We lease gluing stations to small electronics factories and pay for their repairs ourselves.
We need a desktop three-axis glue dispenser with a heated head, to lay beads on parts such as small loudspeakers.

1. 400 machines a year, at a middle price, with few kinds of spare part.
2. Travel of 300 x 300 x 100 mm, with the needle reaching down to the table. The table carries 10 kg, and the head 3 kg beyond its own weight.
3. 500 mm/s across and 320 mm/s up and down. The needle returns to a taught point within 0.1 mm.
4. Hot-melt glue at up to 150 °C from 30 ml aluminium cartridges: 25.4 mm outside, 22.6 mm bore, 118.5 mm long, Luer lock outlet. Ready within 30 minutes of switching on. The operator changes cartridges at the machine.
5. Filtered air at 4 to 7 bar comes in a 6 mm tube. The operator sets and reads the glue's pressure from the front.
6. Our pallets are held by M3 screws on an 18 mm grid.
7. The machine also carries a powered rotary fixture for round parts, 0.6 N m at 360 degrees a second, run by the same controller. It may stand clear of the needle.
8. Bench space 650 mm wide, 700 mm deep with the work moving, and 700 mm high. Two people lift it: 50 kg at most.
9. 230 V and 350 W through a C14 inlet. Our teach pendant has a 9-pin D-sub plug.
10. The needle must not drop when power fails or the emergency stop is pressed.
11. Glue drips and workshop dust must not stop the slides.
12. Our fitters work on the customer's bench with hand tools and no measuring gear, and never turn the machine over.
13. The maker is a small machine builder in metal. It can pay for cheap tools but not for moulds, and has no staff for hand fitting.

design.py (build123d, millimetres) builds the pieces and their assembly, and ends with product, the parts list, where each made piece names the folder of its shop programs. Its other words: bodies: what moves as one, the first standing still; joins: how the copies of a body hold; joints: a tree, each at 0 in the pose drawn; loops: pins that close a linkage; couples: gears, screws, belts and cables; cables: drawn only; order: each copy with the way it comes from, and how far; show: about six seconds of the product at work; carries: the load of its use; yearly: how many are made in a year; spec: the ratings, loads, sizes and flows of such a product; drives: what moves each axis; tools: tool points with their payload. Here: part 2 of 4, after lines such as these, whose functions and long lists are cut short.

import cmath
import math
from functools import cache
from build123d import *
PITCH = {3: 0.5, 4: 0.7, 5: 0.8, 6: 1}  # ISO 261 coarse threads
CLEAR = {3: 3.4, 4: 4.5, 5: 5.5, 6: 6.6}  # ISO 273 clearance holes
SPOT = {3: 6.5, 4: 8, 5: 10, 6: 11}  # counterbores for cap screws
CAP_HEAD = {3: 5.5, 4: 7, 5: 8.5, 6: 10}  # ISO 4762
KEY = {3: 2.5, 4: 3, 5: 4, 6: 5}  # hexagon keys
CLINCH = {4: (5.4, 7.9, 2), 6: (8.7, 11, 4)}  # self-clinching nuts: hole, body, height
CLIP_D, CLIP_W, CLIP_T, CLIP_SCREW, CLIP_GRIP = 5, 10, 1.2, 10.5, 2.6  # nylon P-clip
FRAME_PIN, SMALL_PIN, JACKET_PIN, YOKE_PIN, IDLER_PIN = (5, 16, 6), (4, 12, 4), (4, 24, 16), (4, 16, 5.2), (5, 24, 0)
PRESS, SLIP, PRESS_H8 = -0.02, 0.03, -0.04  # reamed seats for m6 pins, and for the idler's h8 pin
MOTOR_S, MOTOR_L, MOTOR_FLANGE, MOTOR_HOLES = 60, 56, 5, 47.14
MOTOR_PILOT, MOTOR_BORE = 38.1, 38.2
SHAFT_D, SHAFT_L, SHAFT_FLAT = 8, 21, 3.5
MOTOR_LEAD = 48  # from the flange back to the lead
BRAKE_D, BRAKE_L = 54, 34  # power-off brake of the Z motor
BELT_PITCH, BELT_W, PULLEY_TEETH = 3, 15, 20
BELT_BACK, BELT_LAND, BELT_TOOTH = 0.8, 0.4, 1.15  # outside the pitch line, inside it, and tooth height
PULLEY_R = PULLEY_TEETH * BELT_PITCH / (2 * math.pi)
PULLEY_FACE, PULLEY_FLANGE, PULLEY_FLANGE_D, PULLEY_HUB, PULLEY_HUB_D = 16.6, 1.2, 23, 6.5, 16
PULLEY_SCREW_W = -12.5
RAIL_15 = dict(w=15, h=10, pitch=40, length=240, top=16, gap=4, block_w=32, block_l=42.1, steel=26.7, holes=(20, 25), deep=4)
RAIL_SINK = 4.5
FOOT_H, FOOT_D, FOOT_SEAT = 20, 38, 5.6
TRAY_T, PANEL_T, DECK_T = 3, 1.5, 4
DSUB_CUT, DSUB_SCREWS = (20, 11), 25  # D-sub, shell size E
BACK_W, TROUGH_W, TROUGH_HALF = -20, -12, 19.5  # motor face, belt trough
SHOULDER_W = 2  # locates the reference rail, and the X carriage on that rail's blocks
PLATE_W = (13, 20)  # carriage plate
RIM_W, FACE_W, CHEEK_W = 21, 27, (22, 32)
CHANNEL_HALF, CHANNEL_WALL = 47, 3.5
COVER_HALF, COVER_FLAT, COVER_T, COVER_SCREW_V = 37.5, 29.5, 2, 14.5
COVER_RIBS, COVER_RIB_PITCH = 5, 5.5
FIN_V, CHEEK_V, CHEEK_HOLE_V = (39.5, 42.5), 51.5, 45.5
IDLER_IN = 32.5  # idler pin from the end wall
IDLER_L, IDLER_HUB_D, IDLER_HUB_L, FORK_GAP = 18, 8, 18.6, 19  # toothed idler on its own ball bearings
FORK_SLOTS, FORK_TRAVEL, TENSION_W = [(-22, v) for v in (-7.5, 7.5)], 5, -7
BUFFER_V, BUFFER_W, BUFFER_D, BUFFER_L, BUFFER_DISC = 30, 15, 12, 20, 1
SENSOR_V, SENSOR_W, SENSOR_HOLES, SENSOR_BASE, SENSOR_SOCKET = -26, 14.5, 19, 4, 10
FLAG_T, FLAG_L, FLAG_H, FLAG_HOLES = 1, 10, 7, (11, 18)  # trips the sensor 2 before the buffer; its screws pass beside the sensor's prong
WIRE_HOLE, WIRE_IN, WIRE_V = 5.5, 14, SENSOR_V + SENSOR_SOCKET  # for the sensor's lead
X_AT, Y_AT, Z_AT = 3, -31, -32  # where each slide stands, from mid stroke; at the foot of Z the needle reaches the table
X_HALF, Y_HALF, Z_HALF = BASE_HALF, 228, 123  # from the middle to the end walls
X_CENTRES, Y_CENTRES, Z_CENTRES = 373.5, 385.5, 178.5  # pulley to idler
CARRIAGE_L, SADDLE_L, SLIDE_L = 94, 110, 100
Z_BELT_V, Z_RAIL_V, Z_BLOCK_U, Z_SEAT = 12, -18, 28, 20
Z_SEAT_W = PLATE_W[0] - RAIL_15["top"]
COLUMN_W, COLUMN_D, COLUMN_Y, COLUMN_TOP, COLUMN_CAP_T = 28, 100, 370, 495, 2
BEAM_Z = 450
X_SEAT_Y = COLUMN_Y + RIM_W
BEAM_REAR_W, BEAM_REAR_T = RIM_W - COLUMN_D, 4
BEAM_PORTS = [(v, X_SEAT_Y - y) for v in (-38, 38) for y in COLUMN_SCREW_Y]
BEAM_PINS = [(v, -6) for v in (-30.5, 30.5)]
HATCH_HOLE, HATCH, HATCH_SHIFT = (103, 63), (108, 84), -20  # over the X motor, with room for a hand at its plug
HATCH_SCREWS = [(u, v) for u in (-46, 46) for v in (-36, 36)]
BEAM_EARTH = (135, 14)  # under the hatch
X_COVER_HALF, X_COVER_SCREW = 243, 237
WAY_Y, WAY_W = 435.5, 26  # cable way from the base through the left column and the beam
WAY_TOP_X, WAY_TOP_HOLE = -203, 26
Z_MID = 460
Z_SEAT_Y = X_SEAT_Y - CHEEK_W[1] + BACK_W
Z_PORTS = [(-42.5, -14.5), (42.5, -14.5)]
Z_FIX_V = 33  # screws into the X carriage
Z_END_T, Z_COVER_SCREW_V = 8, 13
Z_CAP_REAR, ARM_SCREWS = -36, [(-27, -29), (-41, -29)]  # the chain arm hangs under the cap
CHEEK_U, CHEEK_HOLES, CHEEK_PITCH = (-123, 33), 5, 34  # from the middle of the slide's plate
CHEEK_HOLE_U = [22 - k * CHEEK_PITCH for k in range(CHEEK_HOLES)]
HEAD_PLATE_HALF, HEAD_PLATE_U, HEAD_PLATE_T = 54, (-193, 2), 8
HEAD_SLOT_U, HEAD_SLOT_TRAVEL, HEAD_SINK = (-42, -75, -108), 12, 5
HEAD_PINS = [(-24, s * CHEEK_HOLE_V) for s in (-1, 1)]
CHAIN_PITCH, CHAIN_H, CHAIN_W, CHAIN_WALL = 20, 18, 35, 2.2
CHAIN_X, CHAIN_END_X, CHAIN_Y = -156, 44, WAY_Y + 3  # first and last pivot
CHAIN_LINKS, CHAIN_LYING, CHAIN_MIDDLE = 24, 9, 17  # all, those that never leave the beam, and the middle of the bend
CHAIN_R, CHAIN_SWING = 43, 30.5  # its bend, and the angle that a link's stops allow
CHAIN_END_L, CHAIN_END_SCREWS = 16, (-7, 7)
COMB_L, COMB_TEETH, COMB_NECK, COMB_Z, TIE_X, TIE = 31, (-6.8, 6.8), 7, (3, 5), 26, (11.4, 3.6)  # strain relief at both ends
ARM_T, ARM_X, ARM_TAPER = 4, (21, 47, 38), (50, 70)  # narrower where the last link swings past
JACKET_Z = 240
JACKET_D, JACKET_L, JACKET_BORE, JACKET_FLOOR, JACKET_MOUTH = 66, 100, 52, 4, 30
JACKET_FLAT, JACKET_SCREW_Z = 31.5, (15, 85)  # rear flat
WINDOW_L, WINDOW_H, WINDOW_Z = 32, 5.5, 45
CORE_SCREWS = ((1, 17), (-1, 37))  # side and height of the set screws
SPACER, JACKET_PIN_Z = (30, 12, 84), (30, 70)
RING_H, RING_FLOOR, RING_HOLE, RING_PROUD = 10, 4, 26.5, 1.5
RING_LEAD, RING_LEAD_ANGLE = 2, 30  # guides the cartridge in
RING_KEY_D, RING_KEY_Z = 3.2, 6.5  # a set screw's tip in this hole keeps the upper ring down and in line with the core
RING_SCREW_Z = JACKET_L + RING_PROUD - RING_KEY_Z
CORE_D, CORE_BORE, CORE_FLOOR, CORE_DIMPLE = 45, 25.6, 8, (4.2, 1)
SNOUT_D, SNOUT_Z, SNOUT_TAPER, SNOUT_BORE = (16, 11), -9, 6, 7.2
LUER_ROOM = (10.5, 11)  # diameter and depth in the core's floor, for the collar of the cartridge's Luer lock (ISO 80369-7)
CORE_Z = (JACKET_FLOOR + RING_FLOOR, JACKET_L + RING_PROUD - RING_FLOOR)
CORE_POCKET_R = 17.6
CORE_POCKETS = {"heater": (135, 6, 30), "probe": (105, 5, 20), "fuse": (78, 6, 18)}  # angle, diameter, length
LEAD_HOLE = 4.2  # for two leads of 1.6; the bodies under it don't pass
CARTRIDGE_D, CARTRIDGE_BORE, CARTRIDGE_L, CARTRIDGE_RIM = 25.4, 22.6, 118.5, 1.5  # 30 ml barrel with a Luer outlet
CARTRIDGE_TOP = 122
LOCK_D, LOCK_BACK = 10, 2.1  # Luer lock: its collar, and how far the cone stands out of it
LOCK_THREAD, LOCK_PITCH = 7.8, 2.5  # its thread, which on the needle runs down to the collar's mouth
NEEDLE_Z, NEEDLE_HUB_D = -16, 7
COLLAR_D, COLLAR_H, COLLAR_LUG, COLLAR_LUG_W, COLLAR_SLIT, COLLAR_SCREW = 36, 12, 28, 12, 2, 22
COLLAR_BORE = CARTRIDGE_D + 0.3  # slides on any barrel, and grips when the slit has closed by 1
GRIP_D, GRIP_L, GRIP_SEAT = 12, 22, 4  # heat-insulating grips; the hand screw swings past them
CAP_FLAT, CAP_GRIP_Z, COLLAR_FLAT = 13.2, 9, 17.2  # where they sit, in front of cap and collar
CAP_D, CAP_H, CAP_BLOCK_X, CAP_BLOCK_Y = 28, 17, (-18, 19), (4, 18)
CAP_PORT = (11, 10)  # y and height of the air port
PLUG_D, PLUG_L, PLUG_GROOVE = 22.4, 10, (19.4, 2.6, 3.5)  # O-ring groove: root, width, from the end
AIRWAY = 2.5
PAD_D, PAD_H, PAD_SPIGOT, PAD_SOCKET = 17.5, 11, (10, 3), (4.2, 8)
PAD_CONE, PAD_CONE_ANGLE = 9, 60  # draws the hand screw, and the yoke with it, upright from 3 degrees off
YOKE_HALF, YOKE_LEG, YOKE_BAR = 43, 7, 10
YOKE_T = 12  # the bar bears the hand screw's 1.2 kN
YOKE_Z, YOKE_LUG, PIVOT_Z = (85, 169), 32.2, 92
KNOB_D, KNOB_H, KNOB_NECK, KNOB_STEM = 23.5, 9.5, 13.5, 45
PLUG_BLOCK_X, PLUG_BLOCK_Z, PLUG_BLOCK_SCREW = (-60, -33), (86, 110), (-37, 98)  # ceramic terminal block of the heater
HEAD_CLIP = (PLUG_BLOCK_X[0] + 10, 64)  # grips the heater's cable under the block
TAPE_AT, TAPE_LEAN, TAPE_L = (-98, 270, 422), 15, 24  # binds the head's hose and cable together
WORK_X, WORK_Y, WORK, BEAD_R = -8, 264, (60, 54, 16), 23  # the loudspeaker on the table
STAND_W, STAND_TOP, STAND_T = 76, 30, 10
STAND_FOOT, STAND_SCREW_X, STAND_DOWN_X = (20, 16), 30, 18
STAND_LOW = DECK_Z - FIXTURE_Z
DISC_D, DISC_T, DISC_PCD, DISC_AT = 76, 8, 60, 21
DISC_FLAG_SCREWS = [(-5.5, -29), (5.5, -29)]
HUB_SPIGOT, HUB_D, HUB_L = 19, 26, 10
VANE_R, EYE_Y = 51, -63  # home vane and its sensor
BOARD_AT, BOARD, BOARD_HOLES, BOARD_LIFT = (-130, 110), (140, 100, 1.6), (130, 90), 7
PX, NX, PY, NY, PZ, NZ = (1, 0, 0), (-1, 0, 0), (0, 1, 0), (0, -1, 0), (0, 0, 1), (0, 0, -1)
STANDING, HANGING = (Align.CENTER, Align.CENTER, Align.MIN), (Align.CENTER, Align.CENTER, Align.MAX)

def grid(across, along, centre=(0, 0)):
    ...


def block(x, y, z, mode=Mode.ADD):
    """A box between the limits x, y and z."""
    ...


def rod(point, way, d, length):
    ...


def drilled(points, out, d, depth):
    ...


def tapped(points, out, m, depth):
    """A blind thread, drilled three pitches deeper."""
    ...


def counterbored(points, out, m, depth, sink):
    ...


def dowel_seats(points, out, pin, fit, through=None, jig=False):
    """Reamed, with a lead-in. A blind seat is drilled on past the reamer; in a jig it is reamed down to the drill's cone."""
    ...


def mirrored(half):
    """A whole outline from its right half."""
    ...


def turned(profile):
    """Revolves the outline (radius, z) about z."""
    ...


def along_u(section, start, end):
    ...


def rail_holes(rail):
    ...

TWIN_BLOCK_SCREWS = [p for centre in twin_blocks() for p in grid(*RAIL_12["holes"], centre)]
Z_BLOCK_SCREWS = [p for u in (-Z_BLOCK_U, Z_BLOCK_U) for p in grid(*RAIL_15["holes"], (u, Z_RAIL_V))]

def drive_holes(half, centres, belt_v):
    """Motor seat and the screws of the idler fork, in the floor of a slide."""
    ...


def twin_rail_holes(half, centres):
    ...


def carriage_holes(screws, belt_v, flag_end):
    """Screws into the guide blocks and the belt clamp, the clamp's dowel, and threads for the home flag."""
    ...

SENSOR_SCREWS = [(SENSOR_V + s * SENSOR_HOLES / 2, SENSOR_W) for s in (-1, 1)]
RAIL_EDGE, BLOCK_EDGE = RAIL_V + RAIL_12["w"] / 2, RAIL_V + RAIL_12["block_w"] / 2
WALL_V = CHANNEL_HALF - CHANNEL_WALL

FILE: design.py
@cache
def beam_section():
    """A channel for the slide in front of a closed box for the motor and the cables."""
    with BuildSketch(Plane.YZ) as section:
        Polygon(*mirrored([(CHANNEL_HALF, BEAM_REAR_W), (CHANNEL_HALF, RIM_W), (WALL_V, RIM_W), (WALL_V, TROUGH_W), (RAIL_EDGE + 3, TROUGH_W), (RAIL_EDGE + 3, SHOULDER_W),
                           (RAIL_EDGE, SHOULDER_W), (RAIL_EDGE, 0), (TROUGH_HALF, 0), (TROUGH_HALF, TROUGH_W)]), align=None)
        with Locations((RAIL_EDGE, 0)):  # the upper rail is free to be aligned to the lower
            Rectangle(1, SHOULDER_W, align=(Align.CENTER, Align.MIN), mode=Mode.SUBTRACT)
        (v, front), (_, rear) = BEAM_PORTS[2:]
        boss, back = v - 6, BEAM_REAR_W + BEAM_REAR_T
        Polygon(*mirrored([(boss, back), (boss, rear + 6), (WALL_V, rear + 6), (WALL_V, front - 6), (boss, front - 6), (boss, BACK_W)]), align=None, mode=Mode.SUBTRACT)
        with Locations(*BEAM_PORTS):
            Circle((6 - PITCH[6]) / 2, mode=Mode.SUBTRACT)
    return section.sketch


X_MOTOR_U = IDLER_IN - X_HALF + X_CENTRES
HATCH_U = X_MOTOR_U + HATCH_SHIFT
CHAIN_FIX = [(CHAIN_X - CHAIN_END_L + 4, CHAIN_Y + s) for s in CHAIN_END_SCREWS]


def make_beam():
    with BuildPart() as beam:
        along_u(beam_section(), -X_HALF, X_HALF)
        twin_rail_holes(X_HALF, X_CENTRES)
        with BuildSketch(Plane.XY.offset(BEAM_REAR_W)):
            with Locations((HATCH_U, 0)):
                RectangleRounded(*HATCH_HOLE, 5.5)
        extrude(amount=BEAM_REAR_T, mode=Mode.SUBTRACT)
        tapped([(HATCH_U + u, v, BEAM_REAR_W) for u, v in HATCH_SCREWS], NZ, 3, 7)
        drilled([(*BEAM_EARTH, TROUGH_W)], PZ, 4, TROUGH_W - BACK_W)
        drilled([(WAY_TOP_X, CHANNEL_HALF, X_SEAT_Y - WAY_Y)], PY, WAY_TOP_HOLE, CHANNEL_WALL)
        drilled([(x, CHANNEL_HALF, X_SEAT_Y - y) for x, y in CHAIN_FIX], PY, 3, CHANNEL_WALL)
        for s in (-1, 1):
            drilled([(s * X_HALF, v, w) for v, w in BEAM_PORTS], (s, 0, 0), 6, 14)
            dowel_seats([(s * X_HALF, v, w) for v, w in BEAM_PINS], (s, 0, 0), FRAME_PIN, PRESS, jig=True)
    return beam.part


def make_motor_hatch():
    with BuildPart() as hatch:
        with BuildSketch():
            RectangleRounded(*HATCH, 2)
            with Locations(*HATCH_SCREWS):
                Circle(CLEAR[3] / 2, mode=Mode.SUBTRACT)
        extrude(amount=COLUMN_CAP_T)
    return hatch.part


@cache
def cover_section(screw_v, ribs=0):
    """A shallow trough with two pads under its screws."""
    under, pad = FACE_W - COVER_T, 4
    with BuildSketch(Plane.YZ) as section:
        Polygon(*mirrored([(screw_v - pad, under), (screw_v - pad, RIM_W), (screw_v + pad, RIM_W), (screw_v + pad, under), (COVER_FLAT - 0.7, under),
                           (COVER_HALF - 3.3, RIM_W), (COVER_HALF, RIM_W), (COVER_HALF, RIM_W + 0.8), (COVER_FLAT, FACE_W)]), align=None)
        if ribs:
            with Locations((0, FACE_W)):
                with GridLocations(COVER_RIB_PITCH, 0, ribs, 1):
                    Rectangle(1.6, 1.4, mode=Mode.SUBTRACT)
    return section.sketch


X_COVER_SCREWS = grid(2 * X_COVER_SCREW, 2 * COVER_SCREW_V)


def make_x_cover():
    with BuildPart() as cover:
        along_u(cover_section(COVER_SCREW_V, COVER_RIBS), -X_COVER_HALF, X_COVER_HALF)
        drilled([(*p, FACE_W) for p in X_COVER_SCREWS], PZ, CLEAR[4], FACE_W - RIM_W)
    return cover.part


@cache
def carriage_section():
    """A plate whose fins come out beside the cover and end in two cheeks; its lower rib lies against the guide blocks."""
    rib = PLATE_W[0] - SHOULDER_W
    with BuildSketch(Plane.YZ) as section:
        Polygon(*mirrored([(BLOCK_EDGE, PLATE_W[0]), (BLOCK_EDGE, rib), (FIN_V[1], rib), (FIN_V[1], CHEEK_W[0]), (CHEEK_V, CHEEK_W[0]), (CHEEK_V, CHEEK_W[1]),
                           (FIN_V[0], CHEEK_W[1]), (FIN_V[0], PLATE_W[1])]), align=None)
        with Locations((BLOCK_EDGE, rib)):
            Rectangle(1, SHOULDER_W, align=(Align.CENTER, Align.MIN), mode=Mode.SUBTRACT)
    return section.sketch


CARRIAGE_PINS = [(0, s * CHEEK_HOLE_V) for s in (-1, 1)]


def make_x_carriage():
    with BuildPart() as carriage:
        along_u(carriage_section(), -CARRIAGE_L / 2, CARRIAGE_L / 2)
        carriage_holes(TWIN_BLOCK_SCREWS, 0, -CARRIAGE_L / 2)
        drilled([(*p, CHEEK_W[1]) for p in grid(2 * Z_FIX_V, 2 * CHEEK_HOLE_V)], PZ, 5, CHEEK_W[1] - CHEEK_W[0])
        dowel_seats([(*p, CHEEK_W[1]) for p in CARRIAGE_PINS], PZ, FRAME_PIN, PRESS, CHEEK_W[1] - CHEEK_W[0])
    return carriage.part


# ---------------------------------------------------------------- Z axis
@cache
def z_section():
    with BuildSketch(Plane.YZ) as section:
        Polygon(*mirrored([(CHANNEL_HALF, BACK_W), (CHANNEL_HALF, RIM_W), (WALL_V, RIM_W), (WALL_V, TROUGH_W + 3), (WALL_V - 5, TROUGH_W + 3), (WALL_V - 5, TROUGH_W)]), align=None)
        with Locations((Z_RAIL_V, TROUGH_W)):  # rail seat and its shoulder
            Rectangle(Z_SEAT, Z_SEAT_W - TROUGH_W, align=(Align.CENTER, Align.MIN))
        with Locations((Z_RAIL_V - RAIL_15["w"] / 2, Z_SEAT_W)):
            Rectangle(2.5, SHOULDER_W, align=(Align.MAX, Align.MIN))
    return section.sketch


Z_FIX = grid(2 * CHEEK_HOLE_V, 2 * Z_FIX_V, (BEAM_Z - Z_MID, 0))
Z_WIRE = (Z_HALF - 9, SENSOR_V - 8)


def make_z_housing():
    with BuildPart() as housing:
        along_u(z_section(), -Z_HALF, Z_HALF)
        tapped([(u, Z_RAIL_V, Z_SEAT_W) for u in rail_holes(RAIL_15)], PZ, 3, 7.5)
        screws = drive_holes(Z_HALF, Z_CENTRES, Z_BELT_V)
        tapped([p for p in screws if p[1] < 0], NZ, 4, 8.5)
        drilled([p for p in screws if p[1] > 0], NZ, 4, TROUGH_W - BACK_W)
        drilled([(*p, TROUGH_W) for p in Z_FIX + [Z_WIRE]], PZ, CLEAR[5], TROUGH_W - BACK_W)
        dowel_seats([(BEAM_Z - Z_MID + v, 0, BACK_W) for _, v in CARRIAGE_PINS], NZ, FRAME_PIN, SLIP, TROUGH_W - BACK_W)
        for s in (-1, 1):
            tapped([(s * Z_HALF, v, w) for v, w in Z_PORTS], (s, 0, 0), 4, 10)
    return housing.part


def z_end_plate(rear):
    """Outline of the cap and the foot."""
    with BuildSketch(Plane.YZ) as outline:
        with Locations((0, (rear + RIM_W) / 2)):
            RectangleRounded(2 * CHANNEL_HALF, RIM_W - rear, 3)
    return outline.sketch


def make_z_cap():
    with BuildPart() as cap:
        along_u(z_end_plate(Z_CAP_REAR), 0, Z_END_T)
        counterbored([(Z_END_T, v, w) for v, w in Z_PORTS + ARM_SCREWS], PX, 4, Z_END_T, 4.5)
        drilled([(Z_END_T, BUFFER_V, BUFFER_W)], PX, 4, Z_END_T)
        drilled([(Z_END_T, v, w) for v, w in SENSOR_SCREWS], PX, 3, Z_END_T)
        tapped([(Z_END_T / 2, s * Z_COVER_SCREW_V, RIM_W) for s in (-1, 1)], PZ, 3, 7)
    return cap.part


def make_z_foot():
    with BuildPart() as foot:
        along_u(z_end_plate(BACK_W), -Z_END_T, 0)
        counterbored([(-Z_END_T, v, w) for v, w in Z_PORTS], NX, 4, Z_END_T, 4.5)
        drilled([(-Z_END_T, BUFFER_V, BUFFER_W)], NX, 4, Z_END_T)
        drilled([(-Z_END_T, Z_BELT_V, TENSION_W)], NX, CLEAR[4], Z_END_T)
        tapped([(-Z_END_T / 2, s * Z_COVER_SCREW_V, RIM_W) for s in (-1, 1)], PZ, 3, 7)
    return foot.part


Z_COVER_SCREWS = grid(2 * Z_HALF + Z_END_T, 2 * Z_COVER_SCREW_V)


def make_z_cover():
    with BuildPart() as cover:
        along_u(cover_section(Z_COVER_SCREW_V), -Z_HALF - Z_END_T, Z_HALF + Z_END_T)
        drilled([(*p, FACE_W) for p in Z_COVER_SCREWS], PZ, CLEAR[3], FACE_W - RIM_W)
    return cover.part


def make_z_slide():
    """Cut from the X carriage's profile, without its ribs; the cheeks run on below the plate."""
    wide = (-CHEEK_V, CHEEK_V)
    with BuildPart() as slide:
        along_u(carriage_section(), CHEEK_U[0], SLIDE_L / 2)
        block((CHEEK_U[0], SLIDE_L / 2), wide, (0, PLATE_W[0]), Mode.SUBTRACT)
        block((CHEEK_U[0], -SLIDE_L / 2), wide, (PLATE_W[0], CHEEK_W[0]), Mode.SUBTRACT)
        block((CHEEK_U[1], SLIDE_L / 2), wide, (PLATE_W[1], CHEEK_W[1]), Mode.SUBTRACT)
        carriage_holes(Z_BLOCK_SCREWS, Z_BELT_V, SLIDE_L / 2)
        drilled([(u, s * CHEEK_HOLE_V, CHEEK_W[1]) for u in CHEEK_HOLE_U for s in (-1, 1)], PZ, 5, CHEEK_W[1] - CHEEK_W[0])
        dowel_seats([(*p, CHEEK_W[1]) for p in HEAD_PINS], PZ, SMALL_PIN, PRESS, CHEEK_W[1] - CHEEK_W[0])
    return slide.part


CHAIN_Z = BEAM_Z + CHANNEL_HALF + CHAIN_H / 2
CHAIN_TOP = CHAIN_Z + 2 * CHAIN_R


def chain_pivots(moved=0):
    """x, z and heading of each link and of the moving end, with the carriage moved so far; the bend rolls half as far."""
    def on_track(s, bend):
        angle = min(max(s - bend, 0) / CHAIN_R, math.pi)
        return complex(CHAIN_X + min(s, bend) + CHAIN_R * math.sin(angle) - max(s - bend - math.pi * CHAIN_R, 0), CHAIN_Z + CHAIN_R * (1 - math.cos(angle)))

    def laid(bend):
        s, points = 0, [on_track(0, bend)]
        for _ in range(CHAIN_LINKS):
            step = CHAIN_PITCH
            for _ in range(5):  # a link is a chord of the bend
                step *= CHAIN_PITCH / abs(on_track(s + step, bend) - points[-1])
            s += step
            points.append(on_track(s, bend))
        return points

    bend = (CHAIN_LINKS * CHAIN_PITCH - math.pi * CHAIN_R + CHAIN_END_X + moved - CHAIN_X) / 2
    for _ in range(5):
        bend += (CHAIN_END_X + moved - laid(bend)[-1].real) / 2
    points = laid(bend)
    return [(a.real, a.imag, abs(math.degrees(cmath.phase(b - a)))) for a, b in zip(points, points[1:] + [points[-1] - 1])]


CHAIN = chain_pivots()
ARM_FIX = [(CHAIN_END_X - CHAIN_END_L + 4, CHAIN_Y + s) for s in CHAIN_END_SCREWS]


def make_chain_arm():
    """x from the middle of the Z unit, y from its rail seat."""
    (left, wide, narrow), front, rear = ARM_X, 1 - BACK_W, CHAIN_Y + CHAIN_W / 2 - Z_SEAT_Y
    with BuildPart() as arm:
        with BuildSketch() as outline:
            Polygon((left, front), (wide, front), (wide, ARM_TAPER[0]), (narrow, ARM_TAPER[1]), (narrow, rear), (left, rear), align=None)
            fillet(outline.vertices(), 3)
        extrude(amount=ARM_T)
        drilled([(-v, -w, ARM_T) for v, w in ARM_SCREWS], PZ, 4, ARM_T)
        drilled([(x - X_AT, y - Z_SEAT_Y, ARM_T) for x, y in ARM_FIX], PZ, 3, ARM_T)
    return arm.part


# ---------------------------------------------------------------- head
HEAD_U = JACKET_Z - Z_MID - Z_AT  # the jacket's underside, from the middle of the slide's plate
HEAD_PLATE_SCREWS = [(CHEEK_HOLE_U[k], s * CHEEK_HOLE_V) for k in (1, 4) for s in (-1, 1)]


def make_head_plate():
    with BuildPart() as plate:
        with BuildSketch():
            with Locations((sum(HEAD_PLATE_U) / 2, 0)):
                RectangleRounded(HEAD_PLATE_U[1] - HEAD_PLATE_U[0], 2 * HEAD_PLATE_HALF, 1)
        extrude(amount=HEAD_PLATE_T)
        counterbored([(*p, HEAD_PLATE_T) for p in HEAD_PLATE_SCREWS[:2]], PZ, 5, HEAD_PLATE_T, HEAD_SINK)
        for width, depth in ((CLEAR[5], HEAD_PLATE_T), (SPOT[5], HEAD_SINK)):
            with BuildSketch(Plane.XY.offset(HEAD_PLATE_T)):
                with Locations(*[(u, s * CHEEK_HOLE_V) for u in HEAD_SLOT_U for s in (-1, 1)]):
                    SlotCenterToCenter(HEAD_SLOT_TRAVEL, width)
            extrude(amount=-depth, mode=Mode.SUBTRACT)
        drilled([(HEAD_U + z, 0, HEAD_PLATE_T) for z in JACKET_SCREW_Z], PZ, CLEAR[4], HEAD_PLATE_T)
        dowel_seats([(HEAD_U + z, 0, HEAD_PLATE_T) for z in JACKET_PIN_Z], PZ, JACKET_PIN, PRESS, HEAD_PLATE_T)
        dowel_seats([(*p, 0) for p in HEAD_PINS], NZ, SMALL_PIN, SLIP)
        drilled([(HEAD_U + RING_SCREW_Z, 0, HEAD_PLATE_T)], PZ, CLEAR[3], HEAD_PLATE_T)  # for the key of the ring's set screw
        drilled([(HEAD_U + PLUG_BLOCK_SCREW[1], -PLUG_BLOCK_SCREW[0], HEAD_PLATE_T)], PZ, 3, HEAD_PLATE_T)
        drilled([(HEAD_U + HEAD_CLIP[1], -HEAD_CLIP[0] - CLIP_SCREW, HEAD_PLATE_T)], PZ, 4, HEAD_PLATE_T)
    return plate.part


def make_jacket_spacer():
    """Keeps the head's heat from the slide."""
    with BuildPart() as spacer:
        with BuildSketch():
            RectangleRounded(SPACER[2], SPACER[0], 3)
        extrude(amount=SPACER[1])
        drilled([(z - JACKET_L / 2, 0, SPACER[1]) for z in JACKET_SCREW_Z], PZ, CLEAR[4], SPACER[1])
        drilled([(z - JACKET_L / 2, 0, SPACER[1]) for z in JACKET_PIN_Z], PZ, JACKET_PIN[0] + 0.2, SPACER[1])
    return spacer.part


JACKET_PROFILE = [(JACKET_MOUTH / 2, 0), (JACKET_D / 2 - 1, 0), (JACKET_D / 2, 1), (JACKET_D / 2, JACKET_L - 1), (JACKET_D / 2 - 1, JACKET_L),
                  (JACKET_BORE / 2 + 0.5, JACKET_L), (JACKET_BORE / 2, JACKET_L - 0.5), (JACKET_BORE / 2, JACKET_FLOOR), (JACKET_MOUTH / 2, JACKET_FLOOR)]
JACKET_CHEEK, CHEEK_Z = YOKE_LUG - 0.2, YOKE_Z[0] - 4  # flats on which the yoke's lugs swing


def make_jacket():
    with BuildPart() as jacket:
        turned(JACKET_PROFILE)
        block((-JACKET_D, JACKET_D), (JACKET_FLAT, JACKET_D), (0, JACKET_L), Mode.SUBTRACT)
        with BuildSketch(Plane.XZ):
            with Locations((0, WINDOW_Z)):
                SlotOverall(WINDOW_L, WINDOW_H)
        extrude(amount=JACKET_D, mode=Mode.SUBTRACT)
        drilled([(0, JACKET_FLAT, z) for z in JACKET_SCREW_Z], PY, 4, 10)
        dowel_seats([(0, JACKET_FLAT, z) for z in JACKET_PIN_Z], PY, JACKET_PIN, SLIP, 10)
        drilled([(0, JACKET_FLAT, RING_SCREW_Z)], PY, 3, 10)
        for s, z in CORE_SCREWS:
            block((s * JACKET_CHEEK, s * JACKET_D), (-JACKET_D, JACKET_D), (CHEEK_Z, JACKET_L), Mode.SUBTRACT)
            drilled([(s * JACKET_CHEEK, 0, PIVOT_Z)], (s, 0, 0), YOKE_PIN[0] + 0.1, 10)
            drilled([(s * JACKET_D / 2, 0, z)], (s, 0, 0), 4, 10)
    return jacket.part


def pocket_at(name, z):
    angle = math.radians(CORE_POCKETS[name][0])
    return (CORE_POCKET_R * math.cos(angle), CORE_POCKET_R * math.sin(angle), z)


RING_D, RING_SEAT = JACKET_BORE - 0.3, CORE_D + 0.3  # room for ring and core to grow when hot
RING_MOUTH = RING_HOLE / 2 + RING_LEAD * math.tan(math.radians(RING_LEAD_ANGLE))
RING_PROFILE = [(RING_MOUTH, 0), (RING_D / 2 - 0.5, 0), (RING_D / 2, 0.5), (RING_D / 2, RING_H - 0.5), (RING_D / 2 - 0.5, RING_H), (RING_SEAT / 2, RING_H), (RING_SEAT / 2, RING_FLOOR),
                (RING_HOLE / 2, RING_FLOOR), (RING_HOLE / 2, RING_LEAD)]


def make_insulating_ring():
    """One under the core and one, turned over, on top of it; the leads pass its floor."""
    with BuildPart() as ring:
        turned(RING_PROFILE)
        drilled([(0, -RING_D / 2, RING_KEY_Z)], NY, RING_KEY_D, RING_H)
        for name in CORE_POCKETS:
            x, y, z = pocket_at(name, RING_FLOOR)
            drilled([(x, -y, z)], PZ, LEAD_HOLE, RING_FLOOR)
    return ring.part


CORE_L, SNOUT_END, LUER_FLOOR = CORE_Z[1] - CORE_Z[0], SNOUT_Z - CORE_Z[0], CORE_FLOOR - LUER_ROOM[1]
CORE_OUTSIDE = [(SNOUT_D[1] / 2, SNOUT_END), (SNOUT_D[0] / 2, SNOUT_END + SNOUT_TAPER), (SNOUT_D[0] / 2, 0), (CORE_D / 2 - 0.5, 0), (CORE_D / 2, 0.5), (CORE_D / 2, CORE_L - 0.5), (CORE_D / 2 - 0.5, CORE_L)]
CORE_INSIDE = [(CORE_BORE / 2 + 0.5, CORE_L), (CORE_BORE / 2, CORE_L - 0.5), (CORE_BORE / 2, CORE_FLOOR), (LUER_ROOM[0] / 2, CORE_FLOOR), (LUER_ROOM[0] / 2, LUER_FLOOR),
               (SNOUT_BORE / 2, LUER_FLOOR - 0.6), (SNOUT_BORE / 2, SNOUT_END)]


def make_heater_core():
    with BuildPart() as core:
        turned(CORE_OUTSIDE + CORE_INSIDE)
        for name, (_, d, length) in CORE_POCKETS.items():
            drilled([pocket_at(name, CORE_L)], PZ, d + 0.1, length + 0.3)
        for s, z in CORE_SCREWS:
            drilled([(s * CORE_D / 2, 0, z - CORE_Z[0])], (s, 0, 0), *CORE_DIMPLE)
    return core.part


def make_collar():
    """Grips the cartridge under its rim. It gets as hot as the cap: until their grips are tested, both are lifted cold, or with heat gloves."""
    with BuildPart() as collar:
        with BuildSketch() as outline:
            Circle(COLLAR_D / 2)
            Rectangle(COLLAR_LUG, COLLAR_LUG_W, align=(Align.MIN, Align.CENTER))
            fillet(outline.vertices().filter_by(lambda p: COLLAR_D / 4 < p.X < COLLAR_D / 2), 3.5)
            Circle(COLLAR_BORE / 2, mode=Mode.SUBTRACT)
            Rectangle(COLLAR_LUG, COLLAR_SLIT, align=(Align.MIN, Align.CENTER), mode=Mode.SUBTRACT)
        extrude(amount=COLLAR_H)
        drilled([(COLLAR_SCREW, -COLLAR_LUG_W / 2, COLLAR_H / 2)], NY, CLEAR[3], COLLAR_LUG_W / 2)
        drilled([(COLLAR_SCREW, COLLAR_LUG_W / 2, COLLAR_H / 2)], PY, 3, COLLAR_LUG_W / 2)
        block((-GRIP_D, GRIP_D), (-COLLAR_D, -COLLAR_FLAT), (0, COLLAR_H), Mode.SUBTRACT)
        drilled([(0, -COLLAR_FLAT, COLLAR_H / 2)], NY, 3, COLLAR_FLAT - COLLAR_BORE / 2 + 1)
    return collar.part


def make_air_cap():
    """Sits on the cartridge's rim at z = 0; air goes in at the side and out through the plug."""
    root, width, land = PLUG_GROOVE
    port_y, port_z = CAP_PORT
    with BuildPart() as cap:
        with BuildSketch() as outline:
            Circle(CAP_D / 2)
            with Locations((CAP_BLOCK_X[0], CAP_BLOCK_Y[0])):
                RectangleRounded(CAP_BLOCK_X[1] - CAP_BLOCK_X[0], CAP_BLOCK_Y[1] - CAP_BLOCK_Y[0], 0.5, align=Align.MIN)
            fillet(outline.vertices().filter_by(lambda p: abs(math.hypot(p.X, p.Y) - CAP_D / 2) < 0.01 and p.Y > 1), 3.3)
        extrude(amount=CAP_H)
        turned([(0, 0), (PLUG_D / 2, 0), (PLUG_D / 2, land + width - PLUG_L), (root / 2, land + width - PLUG_L), (root / 2, land - PLUG_L),
                (PLUG_D / 2, land - PLUG_L), (PLUG_D / 2, 1 - PLUG_L), (PLUG_D / 2 - 0.5, -PLUG_L), (0, -PLUG_L)])
        drilled([(0, 0, CAP_H)], PZ, PAD_SPIGOT[0], PAD_SPIGOT[1] + 0.5)
        drilled([(0, 0, -PLUG_L)], NZ, AIRWAY, PLUG_L + port_z + 1)
        drilled([(CAP_BLOCK_X[0], port_y, port_z)], NX, 5 - PITCH[5], 1 - CAP_BLOCK_X[0])
        drilled([(CAP_BLOCK_X[0], port_y, port_z)], NX, 5, 6)
        drilled([(0, CAP_BLOCK_Y[1], port_z)], PY, AIRWAY, CAP_BLOCK_Y[1])
        drilled([(0, CAP_BLOCK_Y[1], port_z)], PY, 3, 4)
        block((-CAP_D, CAP_D), (-CAP_D, -CAP_FLAT), (0, CAP_H), Mode.SUBTRACT)
        tapped([(0, -CAP_FLAT, CAP_GRIP_Z)], NY, 3, 5)
    return cap.part


PAD_FIT = PAD_SPIGOT[0] + 0.04
PAD_PROFILE = [(0, -PAD_SPIGOT[1]), (PAD_FIT / 2 - 0.3, -PAD_SPIGOT[1]), (PAD_FIT / 2, 0.3 - PAD_SPIGOT[1]), (PAD_FIT / 2, 0), (PAD_D / 2, 0), (PAD_D / 2, PAD_H - 0.5), (PAD_D / 2 - 0.5, PAD_H), (0, PAD_H)]


def make_pressure_pad():
    with BuildPart() as pad:
        turned(PAD_PROFILE)
        with Locations((0, 0, PAD_H)):
            CounterSinkHole(PAD_SOCKET[0] / 2, PAD_CONE / 2, PAD_SOCKET[1], PAD_CONE_ANGLE)
    return pad.part


def make_heat_grip():
    """Its seat on z = 0; the screw's head lies deep inside, out of reach of the fingers."""
    with BuildPart() as grip:
        turned([(CLEAR[3] / 2, 0), (GRIP_D / 2, 0), (GRIP_D / 2, GRIP_L - 1), (GRIP_D / 2 - 1, GRIP_L), (SPOT[3] / 2, GRIP_L), (SPOT[3] / 2, GRIP_SEAT), (CLEAR[3] / 2, GRIP_SEAT)])
    return grip.part


def make_yoke():
    """Lying flat: y is the height."""
    (low, top), inner = YOKE_Z, YOKE_HALF - YOKE_LEG
    with BuildPart() as yoke:
        with BuildSketch() as outline:
            Polygon(*mirrored([(inner, top - YOKE_BAR), (inner, JACKET_L), (YOKE_LUG, JACKET_L), (YOKE_LUG, low), (YOKE_HALF, low), (YOKE_HALF, top)]), align=None)
            fillet(outline.vertices().group_by(Axis.Y)[-1], 5)
            fillet(outline.vertices().filter_by(lambda p: abs(abs(p.X) - inner) < 0.01), 2.5)
        extrude(amount=YOKE_T / 2, both=True)
        drilled([(0, top, 0)], PY, 4, YOKE_BAR)
        for s in (-1, 1):
            dowel_seats([(s * YOKE_HALF, PIVOT_Z, 0)], (s, 0, 0), YOKE_PIN, PRESS, YOKE_HALF - YOKE_LUG)
    return yoke.part


# ---------------------------------------------------------------- rotary fixture
STAND_SCREWS = [(s * STAND_SCREW_X, STAND_LOW + STAND_FOOT[1] / 2) for s in (-1, 1)]
EYE_SCREWS = [(s * SENSOR_HOLES / 2, EYE_Y) for s in (-1, 1)]


def make_fixture_stand():
    with BuildPart() as stand:
        with BuildSketch() as outline:
            with Locations((0, STAND_LOW)):
                Rectangle(STAND_W, STAND_TOP - STAND_LOW, align=(Align.CENTER, Align.MIN))
            fillet(outline.vertices().group_by(Axis.Y)[-1], 6)
            Circle(MOTOR_BORE / 2, mode=Mode.SUBTRACT)
        extrude(amount=STAND_T)
        drilled([(*p, STAND_T) for p in grid(MOTOR_HOLES, MOTOR_HOLES)], PZ, 4, STAND_T)
        drilled([(*p, STAND_T) for p in EYE_SCREWS], PZ, 3, STAND_T)
        counterbored([(*p, STAND_T) for p in STAND_SCREWS], PZ, 4, STAND_T, 4.5)
    return stand.part


def make_fixture_foot():
    """Its front face at y = 0."""
    deep, high = STAND_FOOT
    with BuildPart() as foot:
        block((-STAND_W / 2, STAND_W / 2), (0, deep), (0, high))
        counterbored([(s * STAND_DOWN_X, deep / 2, high) for s in (-1, 1)], PZ, 4, high, 8)
        tapped([(x, 0, high / 2) for x, _ in STAND_SCREWS], NY, 4, 9)
    return foot.part


DISC_PROFILE = [(HUB_SPIGOT / 2 + 0.5, 0), (DISC_D / 2 - 0.5, 0), (DISC_D / 2, 0.5), (DISC_D / 2, DISC_T - 0.8), (DISC_D / 2 - 0.8, DISC_T),
                (HUB_SPIGOT / 2 + 0.5, DISC_T), (HUB_SPIGOT / 2, DISC_T - 0.5), (HUB_SPIGOT / 2, 0.5)]


def make_face_plate():
    with BuildPart() as disc:
        turned(DISC_PROFILE)
        with PolarLocations(DISC_PCD / 2, 4, start_angle=45):
            Hole(5 / 2)
        drilled([(*p, DISC_T) for p in DISC_FLAG_SCREWS], PZ, 3, DISC_T)
    return disc.part


HUB_FIT, HUB_DEEP = HUB_SPIGOT + 0.04, HUB_L + 2
HUB_PROFILE = [(0, -HUB_L), (HUB_D / 2 - 0.5, -HUB_L), (HUB_D / 2, 0.5 - HUB_L), (HUB_D / 2, 0), (HUB_FIT / 2, 0), (HUB_FIT / 2, DISC_T - 0.5), (HUB_FIT / 2 - 0.5, DISC_T), (0, DISC_T)]

def make_fixture_hub():
    with BuildPart() as hub:
        turned(HUB_PROFILE)
        drilled([(0, 0, -HUB_L)], NZ, SHAFT_D, HUB_DEEP)
        drilled([(0, HUB_D / 2, -HUB_L / 2)], PY, 4, HUB_D / 2)
    return hub.part


def make_home_vane():
    (_, y), (x, _) = DISC_FLAG_SCREWS
    with BuildPart() as vane:
        with BuildSketch():
            with Locations((0, y)):
                RectangleRounded(2 * x + 8, 9, 2)
                Rectangle(6, VANE_R + y, align=(Align.CENTER, Align.MAX))
            with Locations(*DISC_FLAG_SCREWS):
                Circle(CLEAR[3] / 2, mode=Mode.SUBTRACT)
        extrude(amount=FLAG_T)
    return vane.part


def make_controller_board():
    with BuildPart() as board:
        with BuildSketch():
            Rectangle(*BOARD[:2])
            with Locations(*grid(*BOARD_HOLES)):
                Circle(1.6, mode=Mode.SUBTRACT)
        extrude(amount=BOARD[2])
    return board.part


# ---------------------------------------------------------------- bought: fasteners
def socket(z, key, depth):
    with BuildSketch(Plane.XY.offset(z)) as hexagon:
        RegularPolygon(key / 2, 6, major_radius=False)
    extrude(hexagon.sketch, amount=-depth, mode=Mode.SUBTRACT)


@cache
def cap_screw(m, length):
    r = CAP_HEAD[m] / 2
    with BuildPart() as screw:
        turned([(0, -length), (m / 2, -length), (m / 2, 0), (r, 0), (r, 0.9 * m), (r - 0.1 * m, m), (0, m)])
        socket(m, KEY[m], 0.55 * m)
    return screw.part


@cache
def button_screw(m, length):
    r, h = {3: 2.85, 4: 3.8, 6: 5.25}[m], 0.55 * m
    with BuildPart() as screw:
        turned([(0, -length), (m / 2, -length), (m / 2, 0), (r, 0), (r, 0.15 * h), (0.8 * r, 0.65 * h), (0.45 * r, h), (0, h)])
        socket(h, 0.63 * m, 0.6 * h)
    return screw.part


@cache
def sunk_screw(m, length):
    with BuildPart() as screw:
        turned([(0, -length), (m / 2, -length), (m / 2, -0.62 * m), (1.12 * m, 0), (0, 0)])
        socket(0, 0.63 * m, 0.44 * m)
    return screw.part


@cache
def set_screw(m, length):
    with BuildPart() as screw:
        turned([(0, -length), (0.38 * m, -length), (m / 2, 0.12 * m - length), (m / 2, 0), (0, 0)])
        socket(0, m / 2, 0.4 * min(m, length))
    return screw.part


@cache
def nut(bore, flats, height):
    with BuildPart() as part:
        with BuildSketch():
            RegularPolygon(flats / 2, 6, major_radius=False)
            Circle(bore / 2, mode=Mode.SUBTRACT)
        extrude(amount=height)
    return part.part


@cache
def sleeve(bore, d, length):
    with BuildPart() as part:
        Cylinder(d / 2, length, align=STANDING)
        if bore:
            Hole(bore / 2)
    return part.part


@cache
def dowel(pin):
    d, length, _ = pin
    with BuildPart() as part:
        Cylinder(d / 2, length, align=STANDING)
        chamfer(part.edges().filter_by(GeomType.CIRCLE), d / 10)
    return part.part


@cache
def lock_nut(m):
    flats, steel, height = {3: (5.5, 2.4, 4), 4: (7, 3.2, 5), 6: (10, 5.2, 7)}[m]
    with BuildPart() as part:
        add(nut(m, flats, steel))
        turned([(m / 2, steel), (0.47 * flats, steel), (0.4 * flats, height), (m / 2, height)])
    return part.part


@cache
def clinch_nut(m):
    hole, body, height = CLINCH[m]
    with BuildPart() as part:
        turned([(m / 2, -0.9), (hole / 2, -0.9), (hole / 2, 0), (body / 2, 0), (body / 2, height), (m / 2, height)])
    return part.part


def make_cable_clip():
    """The cable runs along y above x = 0; the screw is at +x."""
    r, end = CLIP_D / 2 + CLIP_T, CLIP_SCREW + CLIP_W / 2
    with BuildPart() as clip:
        with BuildSketch(Plane.XZ):
            Rectangle(end, CLIP_GRIP, align=Align.MIN)
            with Locations((0, r)):
                Circle(r)
                Circle(CLIP_D / 2, mode=Mode.SUBTRACT)
        extrude(amount=CLIP_W / 2, both=True)
        fillet(clip.edges().filter_by(Axis.Z).group_by(Axis.X)[-1], 4)
        drilled([(CLIP_SCREW, 0, CLIP_GRIP)], PZ, 4.4, CLIP_GRIP)
    return clip.part


def make_foot():
    with BuildPart() as foot:
        turned([(3.2, 0), (3.2, -FOOT_SEAT), (6.5, -FOOT_SEAT), (6.5, -FOOT_H), (FOOT_D / 2 - 3, -FOOT_H), (FOOT_D / 2, 0)])
    return foot.part


def make_buffer():
    with BuildPart() as buffer:
        turned([(0, -6), (2, -6), (2, 0), (BUFFER_D / 2, 0), (BUFFER_D / 2, BUFFER_DISC + BUFFER_L), (0, BUFFER_DISC + BUFFER_L)])
    return buffer.part


def make_grommet(hole, bore, wall):
    r = hole / 2
    with BuildPart() as grommet:
        turned([(bore / 2, -2), (r, -2), (r + 0.9, 0), (r, 0), (r, wall), (r + 2, wall), (r + 2, wall + 2), (bore / 2, wall + 2)])
    return grommet.part


def make_lead_grommet():
    """Slit along one side, and laid round the lead once its plug has passed the hole; the slit is closed."""
    r, wall = WIRE_HOLE / 2, TROUGH_W - BACK_W
    with BuildPart() as grommet:
        turned([(1.5, -1.5), (r - 0.3, -1.5), (r + 0.5, 0), (r, 0), (r, wall), (r + 0.5, wall), (r + 0.5, wall + 1), (1.5, wall + 1)])
    return grommet.part


# ---------------------------------------------------------------- bought: guides and drives
def rail_section(rail, play):
    w, h = rail["w"] / 2 + play, rail["h"]
    with BuildSketch(Plane.YZ) as section:
        Polygon(*mirrored([(w, 0), (w, 0.45 * h), (w - 1, 0.58 * h), (w - 1, 0.68 * h), (w, 0.8 * h), (w, h + play)]), align=None)
    return section.sketch


def make_rail(rail):
    with BuildPart() as part:
        along_u(rail_section(rail, 0), -rail["length"] / 2, rail["length"] / 2)
        drilled([(u, 0, rail["h"]) for u in rail_holes(rail)], PZ, 3.5, rail["h"])
        drilled([(u, 0, rail["h"]) for u in rail_holes(rail)], PZ, 6, RAIL_SINK)
    return part.part


def make_guide_block(rail):
    with BuildPart() as part:
        with Locations((0, 0, rail["gap"])):
            Box(rail["steel"], rail["block_w"], rail["top"] - rail["gap"], align=STANDING)
            Box(rail["block_l"], rail["block_w"] - 0.8, rail["top"] - rail["gap"] - 0.5, align=STANDING)  # end caps and wipers
        extrude(rail_section(rail, 0.05), amount=rail["block_l"], both=True, mode=Mode.SUBTRACT)
        drilled([(*p, rail["top"]) for p in grid(*rail["holes"])], PZ, 3, rail["deep"])
    return part.part


def make_motor():
    """The flange's face on z = 0, the keyed socket toward -x."""
    with BuildPart() as motor:
        Box(MOTOR_S, MOTOR_S, MOTOR_L, align=HANGING)
        chamfer(motor.edges().filter_by(Axis.Z), 4)
        with BuildSketch(Plane.XY.offset(-MOTOR_FLANGE)):  # room for the screws
            with PolarLocations(MOTOR_HOLES / math.sqrt(2) + 5, 4, start_angle=45):
                SlotCenterToCenter(10, 9.6)
        extrude(amount=-MOTOR_L, mode=Mode.SUBTRACT)
        block((-MOTOR_S / 2, 3 - MOTOR_S / 2), (-8, 8), (-MOTOR_LEAD - 3.5, 3.5 - MOTOR_LEAD), Mode.SUBTRACT)
        Cylinder(MOTOR_PILOT / 2, 1.6, align=STANDING)
        drilled([(*p, 0) for p in grid(MOTOR_HOLES, MOTOR_HOLES)], PZ, 5.1, MOTOR_FLANGE)
        drilled([(0, 0, 1.6)], PZ, SHAFT_D + 0.1, MOTOR_L - 4)
    return motor.part


def make_motor_shaft():
    with BuildPart() as shaft:
        turned([(0, 6 - MOTOR_L), (SHAFT_D / 2, 6 - MOTOR_L), (SHAFT_D / 2, SHAFT_L - 0.5), (SHAFT_D / 2 - 0.5, SHAFT_L), (0, SHAFT_L)])
        block((-SHAFT_D, SHAFT_D), (SHAFT_FLAT, SHAFT_D), (SHAFT_L - 15, SHAFT_L), Mode.SUBTRACT)
    return shaft.part


def make_brake():
    with BuildPart() as brake:
        Cylinder(BRAKE_D / 2, BRAKE_L, align=HANGING)
        chamfer(brake.edges().sort_by(Axis.Z)[0], 2)
        with BuildSketch():  # the motor's screws are reached past it
            with PolarLocations(MOTOR_HOLES / math.sqrt(2), 4, start_angle=45):
                Circle(7.5)
        extrude(amount=-BRAKE_L, mode=Mode.SUBTRACT)
    return brake.part


def toothed_wheel(flange):
    """The belt's middle lies on z = 0, a groove on +y."""
    face = PULLEY_FACE / 2
    with BuildSketch() as teeth:
        Circle(PULLEY_R - BELT_LAND - 0.03)
        with PolarLocations(PULLEY_R - BELT_LAND, PULLEY_TEETH, start_angle=90):
            Trapezoid(2.25, 2 * (BELT_TOOTH + 0.1), 80, rotation=90, mode=Mode.SUBTRACT)
    extrude(teeth.sketch, amount=face, both=True)
    rod((0, 0, face), PZ, PULLEY_FLANGE_D, flange)
    rod((0, 0, -face), NZ, PULLEY_FLANGE_D, flange)


def make_idler():
    with BuildPart() as idler:
        toothed_wheel((IDLER_L - PULLEY_FACE) / 2)
        Hole(IDLER_HUB_D / 2 + 0.05)
    return idler.part


def make_pulley():
    """The set screws lie on +y and +x."""
    flange = PULLEY_FACE / 2 + PULLEY_FLANGE
    with BuildPart() as pulley:
        toothed_wheel(PULLEY_FLANGE)
        rod((0, 0, -flange), NZ, PULLEY_HUB_D, PULLEY_HUB)
        Hole(SHAFT_D / 2)
        for way in (PX, PY):
            drilled([Vector(way) * PULLEY_HUB_D / 2 + (0, 0, PULLEY_SCREW_W)], way, 3, PULLEY_HUB_D / 2)
    return pulley.part


def make_belt(centres, clamp):
    """Round the idler at the origin and the pulley at x = centres; the clamp's middle lies in the upper run, at x = clamp."""
    def point(s, inward):
        r, arc = PULLEY_R - inward, math.pi * PULLEY_R
        s %= 2 * (centres + arc)
        if s < centres:
            return s, r
        if s < centres + arc:
            return centres + r * math.sin((s - centres) / PULLEY_R), r * math.cos((s - centres) / PULLEY_R)
        if s < 2 * centres + arc:
            return 2 * centres + arc - s, -r
        return -r * math.sin((s - 2 * centres - arc) / PULLEY_R), -r * math.cos((s - 2 * centres - arc) / PULLEY_R)

    teeth = round(2 * centres / BELT_PITCH) + PULLEY_TEETH  # cut from the roll; its ends butt in the clamp, and are drawn closed
    tooth = ((-0.95, BELT_LAND), (-0.45, BELT_LAND + BELT_TOOTH - 0.03), (0.45, BELT_LAND + BELT_TOOTH - 0.03), (0.95, BELT_LAND))
    with BuildPart() as belt:
        with BuildSketch():
            with Locations((centres / 2, 0)):
                SlotCenterToCenter(centres, 2 * (PULLEY_R + BELT_BACK))
            Polygon(*[point(clamp + (k + 0.5) * BELT_PITCH + s, inward) for k in range(teeth) for s, inward in tooth][::-1], align=None, mode=Mode.SUBTRACT)
        extrude(amount=BELT_W / 2, both=True)
    return belt.part


def make_home_sensor():
    """Slotted photo sensor, L form: the flag enters along z. Its socket takes a plug of 4 x 2.8, which passes the lead's hole."""
    with BuildPart() as sensor:
        Box(26, 12, SENSOR_BASE, align=STANDING)
        block((-6.5, 6.5), (-1, 5.5), (0, 15))
        block((-2.5, 2.5), (-1, 5.5), (6, 15), Mode.SUBTRACT)
        block((SENSOR_SOCKET - 2.1, SENSOR_SOCKET + 2.1), (-6, -3), (0.5, 3.5), Mode.SUBTRACT)
        drilled([(s * SENSOR_HOLES / 2, 0, SENSOR_BASE) for s in (-1, 1)], PZ, 3.2, SENSOR_BASE)
    return sensor.part


def make_fixture_sensor():
    """Slotted photo sensor, T form: the vane passes along x."""
    vane = DISC_AT - STAND_T - FLAG_T / 2
    with BuildPart() as sensor:
        block((-14, 14), (-5, 5), (0, SENSOR_BASE))
        block((-6, 6), (-5, 20), (0, vane + 7))
        block((-6, 6), (9, 20), (vane - 2.5, vane + 2.5), Mode.SUBTRACT)
        drilled([(s * SENSOR_HOLES / 2, 0, SENSOR_BASE) for s in (-1, 1)], PZ, 3.2, SENSOR_BASE)
    return sensor.part


def chain_cheeks(pivot, way, outer):
    """Two side plates of a link that end in an eye (outer) or a pin (inner) at x = pivot, and run from it toward way."""
    r, edge = CHAIN_H / 2, CHAIN_W / 2 - (0 if outer else CHAIN_WALL + 0.1)
    with BuildSketch(Plane.XZ) as plate:
        with Locations((pivot + way * 7.5, 0)):
            Rectangle(15, CHAIN_H)
        with Locations((pivot, 0)):
            Circle(r)
            if outer:
                Circle(2.6, mode=Mode.SUBTRACT)
        with Locations((pivot + way * CHAIN_PITCH, 0)):
            Circle(r + 0.2, mode=Mode.SUBTRACT)
    for s in (-1, 1):
        extrude(Pos(0, s * edge, 0) * plate.sketch, amount=CHAIN_WALL, dir=(0, -s, 0))
        if not outer:
            rod((pivot, s * edge, 0), (0, s, 0), 5, CHAIN_WALL)


def chain_bar(x, s):
    block(x, (-CHAIN_W / 2, CHAIN_W / 2), (s * (CHAIN_H / 2 - 2), s * CHAIN_H / 2))


def make_chain_link():
    with BuildPart() as link:
        chain_cheeks(0, 1, True)
        chain_cheeks(CHAIN_PITCH, -1, False)
        for s in (-1, 1):
            chain_bar((6, CHAIN_PITCH - 6), s)
    return link.part


def make_chain_end(way):
    """End piece, open on one side for its screws, with a comb for two ties: pins at the fixed end (way -1), eyes at the moving end (way 1)."""
    root, comb = CHAIN_END_L + 1, [way * z for z in COMB_Z]
    with BuildPart() as end:
        chain_cheeks(0, way, way > 0)
        chain_bar((way * 6, way * root), way)
        drilled([(way * (CHAIN_END_L - 4), y, way * CHAIN_H / 2) for y in CHAIN_END_SCREWS], (0, 0, way), CLEAR[3], 2)
        block((way * (root - 1.5), way * root), (-13, 13), (comb[0], way * CHAIN_H / 2))
        for y in COMB_TEETH:
            block((way * root, way * COMB_L), (y - COMB_NECK / 2, y + COMB_NECK / 2), comb)
            block((way * (COMB_L - 3), way * COMB_L), (y - 6, y + 6), comb)
    return end.part


def make_cable_tie():
    """Drawn tight round a tooth of the comb and the leads on it, which run along x."""
    (wide, width), (top, under), neck = TIE, COMB_Z, COMB_NECK / 2 - 0.1
    inside = mirrored([(neck, -under), (neck, -top), (wide / 2, -top / 2), (wide / 2, top / 2), (neck, top)])
    with BuildPart() as tie:
        with BuildSketch(Plane.YZ):
            Polygon(*inside, align=None)
            offset(amount=1)
            Polygon(*inside, align=None, mode=Mode.SUBTRACT)
        extrude(amount=width / 2, both=True)
        block((-3, 3), (-2.5, 2.5), (COMB_Z[0] + 0.5, COMB_Z[0] + 4.5))
    return tie.part


def make_tape():
    with BuildPart() as tape:
        with BuildSketch():
            SlotOverall(12.6, 7.6)
            SlotOverall(11, 6, mode=Mode.SUBTRACT)
        extrude(amount=TAPE_L / 2, both=True)
    return tape.part


# ---------------------------------------------------------------- bought: head
SHOULDER_Z = CORE_Z[0] + CORE_FLOOR
LUER_Z = CARTRIDGE_TOP - CARTRIDGE_L
LOCK_Z, LUER_ROOT, NEEDLE_TOP = LUER_Z + LOCK_BACK, LUER_Z + 7.5, LUER_Z + 7


def make_cartridge():
    """30 ml barrel; its outlet is a male Luer lock, a cone of 6 % taper in a threaded collar (ISO 80369-7)."""
    r, bore = CARTRIDGE_D / 2, CARTRIDGE_BORE / 2
    with BuildPart() as cartridge:
        turned([(1, LUER_Z), (2, LUER_Z), (2.22, LUER_ROOT), (LOCK_THREAD / 2, LUER_ROOT), (LOCK_THREAD / 2, LOCK_Z), (LOCK_D / 2, LOCK_Z), (LOCK_D / 2, SHOULDER_Z),
                (r, SHOULDER_Z), (r, CARTRIDGE_TOP - CARTRIDGE_RIM), (CAP_D / 2, CARTRIDGE_TOP - CARTRIDGE_RIM),
                (CAP_D / 2, CARTRIDGE_TOP), (bore, CARTRIDGE_TOP), (bore, SHOULDER_Z + 5), (1, SHOULDER_Z + 1)])
    return cartridge.part


def make_piston():
    r = CARTRIDGE_BORE / 2
    with BuildPart() as piston:
        turned([(0, 0), (r, 4), (r, 16), (r - 1.2, 16), (r - 1.2, 5), (0, 1.5)])
    return piston.part


def make_needle():
    """Solid brass, with a short cone in place of a tube."""
    r = NEEDLE_HUB_D / 2
    with BuildPart() as needle:
        turned([(0.3, NEEDLE_Z), (0.6, NEEDLE_Z), (r, SNOUT_Z), (r, LOCK_Z), (LOCK_THREAD / 2, LOCK_Z), (LOCK_THREAD / 2, NEEDLE_TOP),
                (2.205, NEEDLE_TOP), (2, LUER_Z), (1, LUER_Z - 1), (1, NEEDLE_Z + 5), (0.3, NEEDLE_Z + 2)])
    return needle.part


def make_o_ring():
    """19 x 2, with its cord round; the cartridge's bore squeezes it by a fifth."""
    root, width, _ = PLUG_GROOVE
    with BuildPart() as ring:
        with BuildSketch(Plane.XZ):
            with Locations((root / 2 + 1, 0)):
                Circle(1)
        revolve(axis=Axis.Z)
    return ring.part


def make_hand_screw():
    """Its tip on z = 0."""
    with BuildPart() as screw:
        turned([(0, 0), (1.6, 0), (2, 0.4), (2, KNOB_STEM), (KNOB_NECK / 2, KNOB_STEM), (KNOB_NECK / 2, KNOB_STEM + KNOB_H), (KNOB_D / 2, KNOB_STEM + KNOB_H),
                (KNOB_D / 2, KNOB_STEM + 2 * KNOB_H - 1.5), (KNOB_D / 2 - 1.5, KNOB_STEM + 2 * KNOB_H), (0, KNOB_STEM + 2 * KNOB_H)])
        with Locations((0, 0, KNOB_STEM + KNOB_H)):
            with PolarLocations(KNOB_D / 2 + 0.5, 16):
                Cylinder(1.2, KNOB_H, align=STANDING, mode=Mode.SUBTRACT)
    return screw.part


def make_hose_fitting():
    with BuildPart() as fitting:
        add(nut(AIRWAY, 10, 3))
        turned([(AIRWAY / 2, -4), (2.5, -4), (2.5, 3), (5, 3), (5, 11), (3.05, 11), (3.05, 5), (AIRWAY / 2, 5)])
    return fitting.part


PLUG_BLOCK_T = 14


def make_terminal_block():
    """Porcelain; its back on y = 0."""
    with BuildPart() as part:
        block(PLUG_BLOCK_X, (-PLUG_BLOCK_T, 0), PLUG_BLOCK_Z)
        fillet(part.edges().filter_by(Axis.Y), 4)
        drilled([(PLUG_BLOCK_SCREW[0], -PLUG_BLOCK_T, PLUG_BLOCK_SCREW[1])], NY, CLEAR[3], PLUG_BLOCK_T)
        drilled([(x, -PLUG_BLOCK_T, z) for x, z in grid(9, 10, (PLUG_BLOCK_X[0] + 10, PLUG_BLOCK_SCREW[1]))], NY, 5, 4)
    return part.part


def make_loudspeaker():
    with BuildPart() as work:
        with BuildSketch():
            RectangleRounded(WORK[0] - 12, WORK[1] - 12, 12)
        extrude(amount=4)
        with BuildSketch(Plane.XY.offset(4)):
            RectangleRounded(*WORK[:2], 16)
        extrude(amount=WORK[2] - 4)
        fillet(work.edges().group_by(Axis.Z)[-1], 3)
        with Locations((0, 0, WORK[2])):
            Cone(14, 22, 13, align=HANGING, mode=Mode.SUBTRACT)
    return work.part


# ---------------------------------------------------------------- bought: controls, electrics and air
def make_push_button():
    with BuildPart() as body:
        turned([(0, -30), (8.5, -30), (8.5, -16), (9.5, -16), (9.5, 0), (11, 0), (11, 1.2), (10.2, 2), (7.5, 2), (7.5, 0.5), (7.2, 0.5), (7.2, 2.3), (0, 2.3)])
        with Locations(*[(x, 0, -30) for x in (-4.75, 0, 4.75)]):
            Box(0.5, 2.8, 7, align=HANGING)
    return body.part


def make_stop_body():
    with BuildPart() as body:
        turned([(0, -9.5), (8, -9.5), (8, 0), (10, 0), (10, 4), (9, 5), (6.7, 5), (6.7, 0), (0, 0)])
        block((-5.6, 5.6), (-5.6, 5.6), (-28, -9.5))
        with Locations(*[(*p, -28) for p in grid(7, 7)]):
            Box(2.8, 0.5, 6, align=HANGING)
    return body.part


def make_stop_head():
    with BuildPart() as head:
        rod((0, 0, 12), PZ, 30, 11)
        fillet(head.edges().group_by(Axis.Z)[-1], 7)
        fillet(head.edges().group_by(Axis.Z)[0], 1.5)
        rod((0, 0, 0), PZ, 13.2, 12)
    return head.part


def make_rocker_housing(face, cut, sheet, deep, tabs):
    with BuildPart() as housing:
        Box(*face, 2.2, align=STANDING)
        fillet(housing.edges().filter_by(Axis.Z), 1)
        Box(cut[0] - 0.3, cut[1] - 0.3, deep, align=HANGING)
        with BuildSketch(Plane.XZ):  # snap wedges
            end = cut[0] / 2
            Polygon((end - 0.2, -sheet), (end - 0.2, -0.65 * deep), (end + 0.5, -sheet), align=None)
            mirror(about=Plane.YZ)
        extrude(amount=cut[1] / 4, both=True)
        Box(cut[0] - 4.5, cut[1] - 4, 6, mode=Mode.SUBTRACT)
        with Locations(*[(*p, -deep) for p in tabs]):
            Box(0.8, 6.3, 9, align=HANGING)
    return housing.part


def make_rocker(cut):
    end = cut[0] / 2 - 2.35
    with BuildPart() as rocker:
        with BuildSketch(Plane.XZ):
            Polygon((-end, -3), (end, -3), (end, 2.5), (0, 2.5), (0.9 - end, 2.5 + end / 3), align=None)
        extrude(amount=cut[1] / 2 - 2.1, both=True)
    return rocker.part


def d_shell(grow):
    with BuildSketch() as shell:
        Trapezoid(16.4 + 2 * grow, 7.9 + 2 * grow, 80, rotation=180)
        fillet(shell.vertices(), 2)
    return shell.sketch


def make_pendant_socket():
    """D-sub 9, behind the panel, whose front is z = 0."""
    with BuildPart() as part:
        block((-15.4, 15.4), (-6.25, 6.25), (-PANEL_T - 3, -PANEL_T))
        block((-9, 9), (-5, 5), (-PANEL_T - 10, -PANEL_T - 3))
        extrude(Pos(0, 0, -PANEL_T) * d_shell(0), amount=6.2)
        drilled([(s * DSUB_SCREWS / 2, 0, -PANEL_T) for s in (-1, 1)], PZ, 3, 3)
    return part.part


JACK_H = 4.8


def make_jack_post():
    with BuildPart() as post:
        add(nut(3, 4.8, JACK_H))
        block((-1.6, 1.6), (-1.6, 1.6), (0, 0.8))
        rod((0, 0, 0), NZ, 3, 5)
    return post.part


PENDANT_PLUG_L = 52
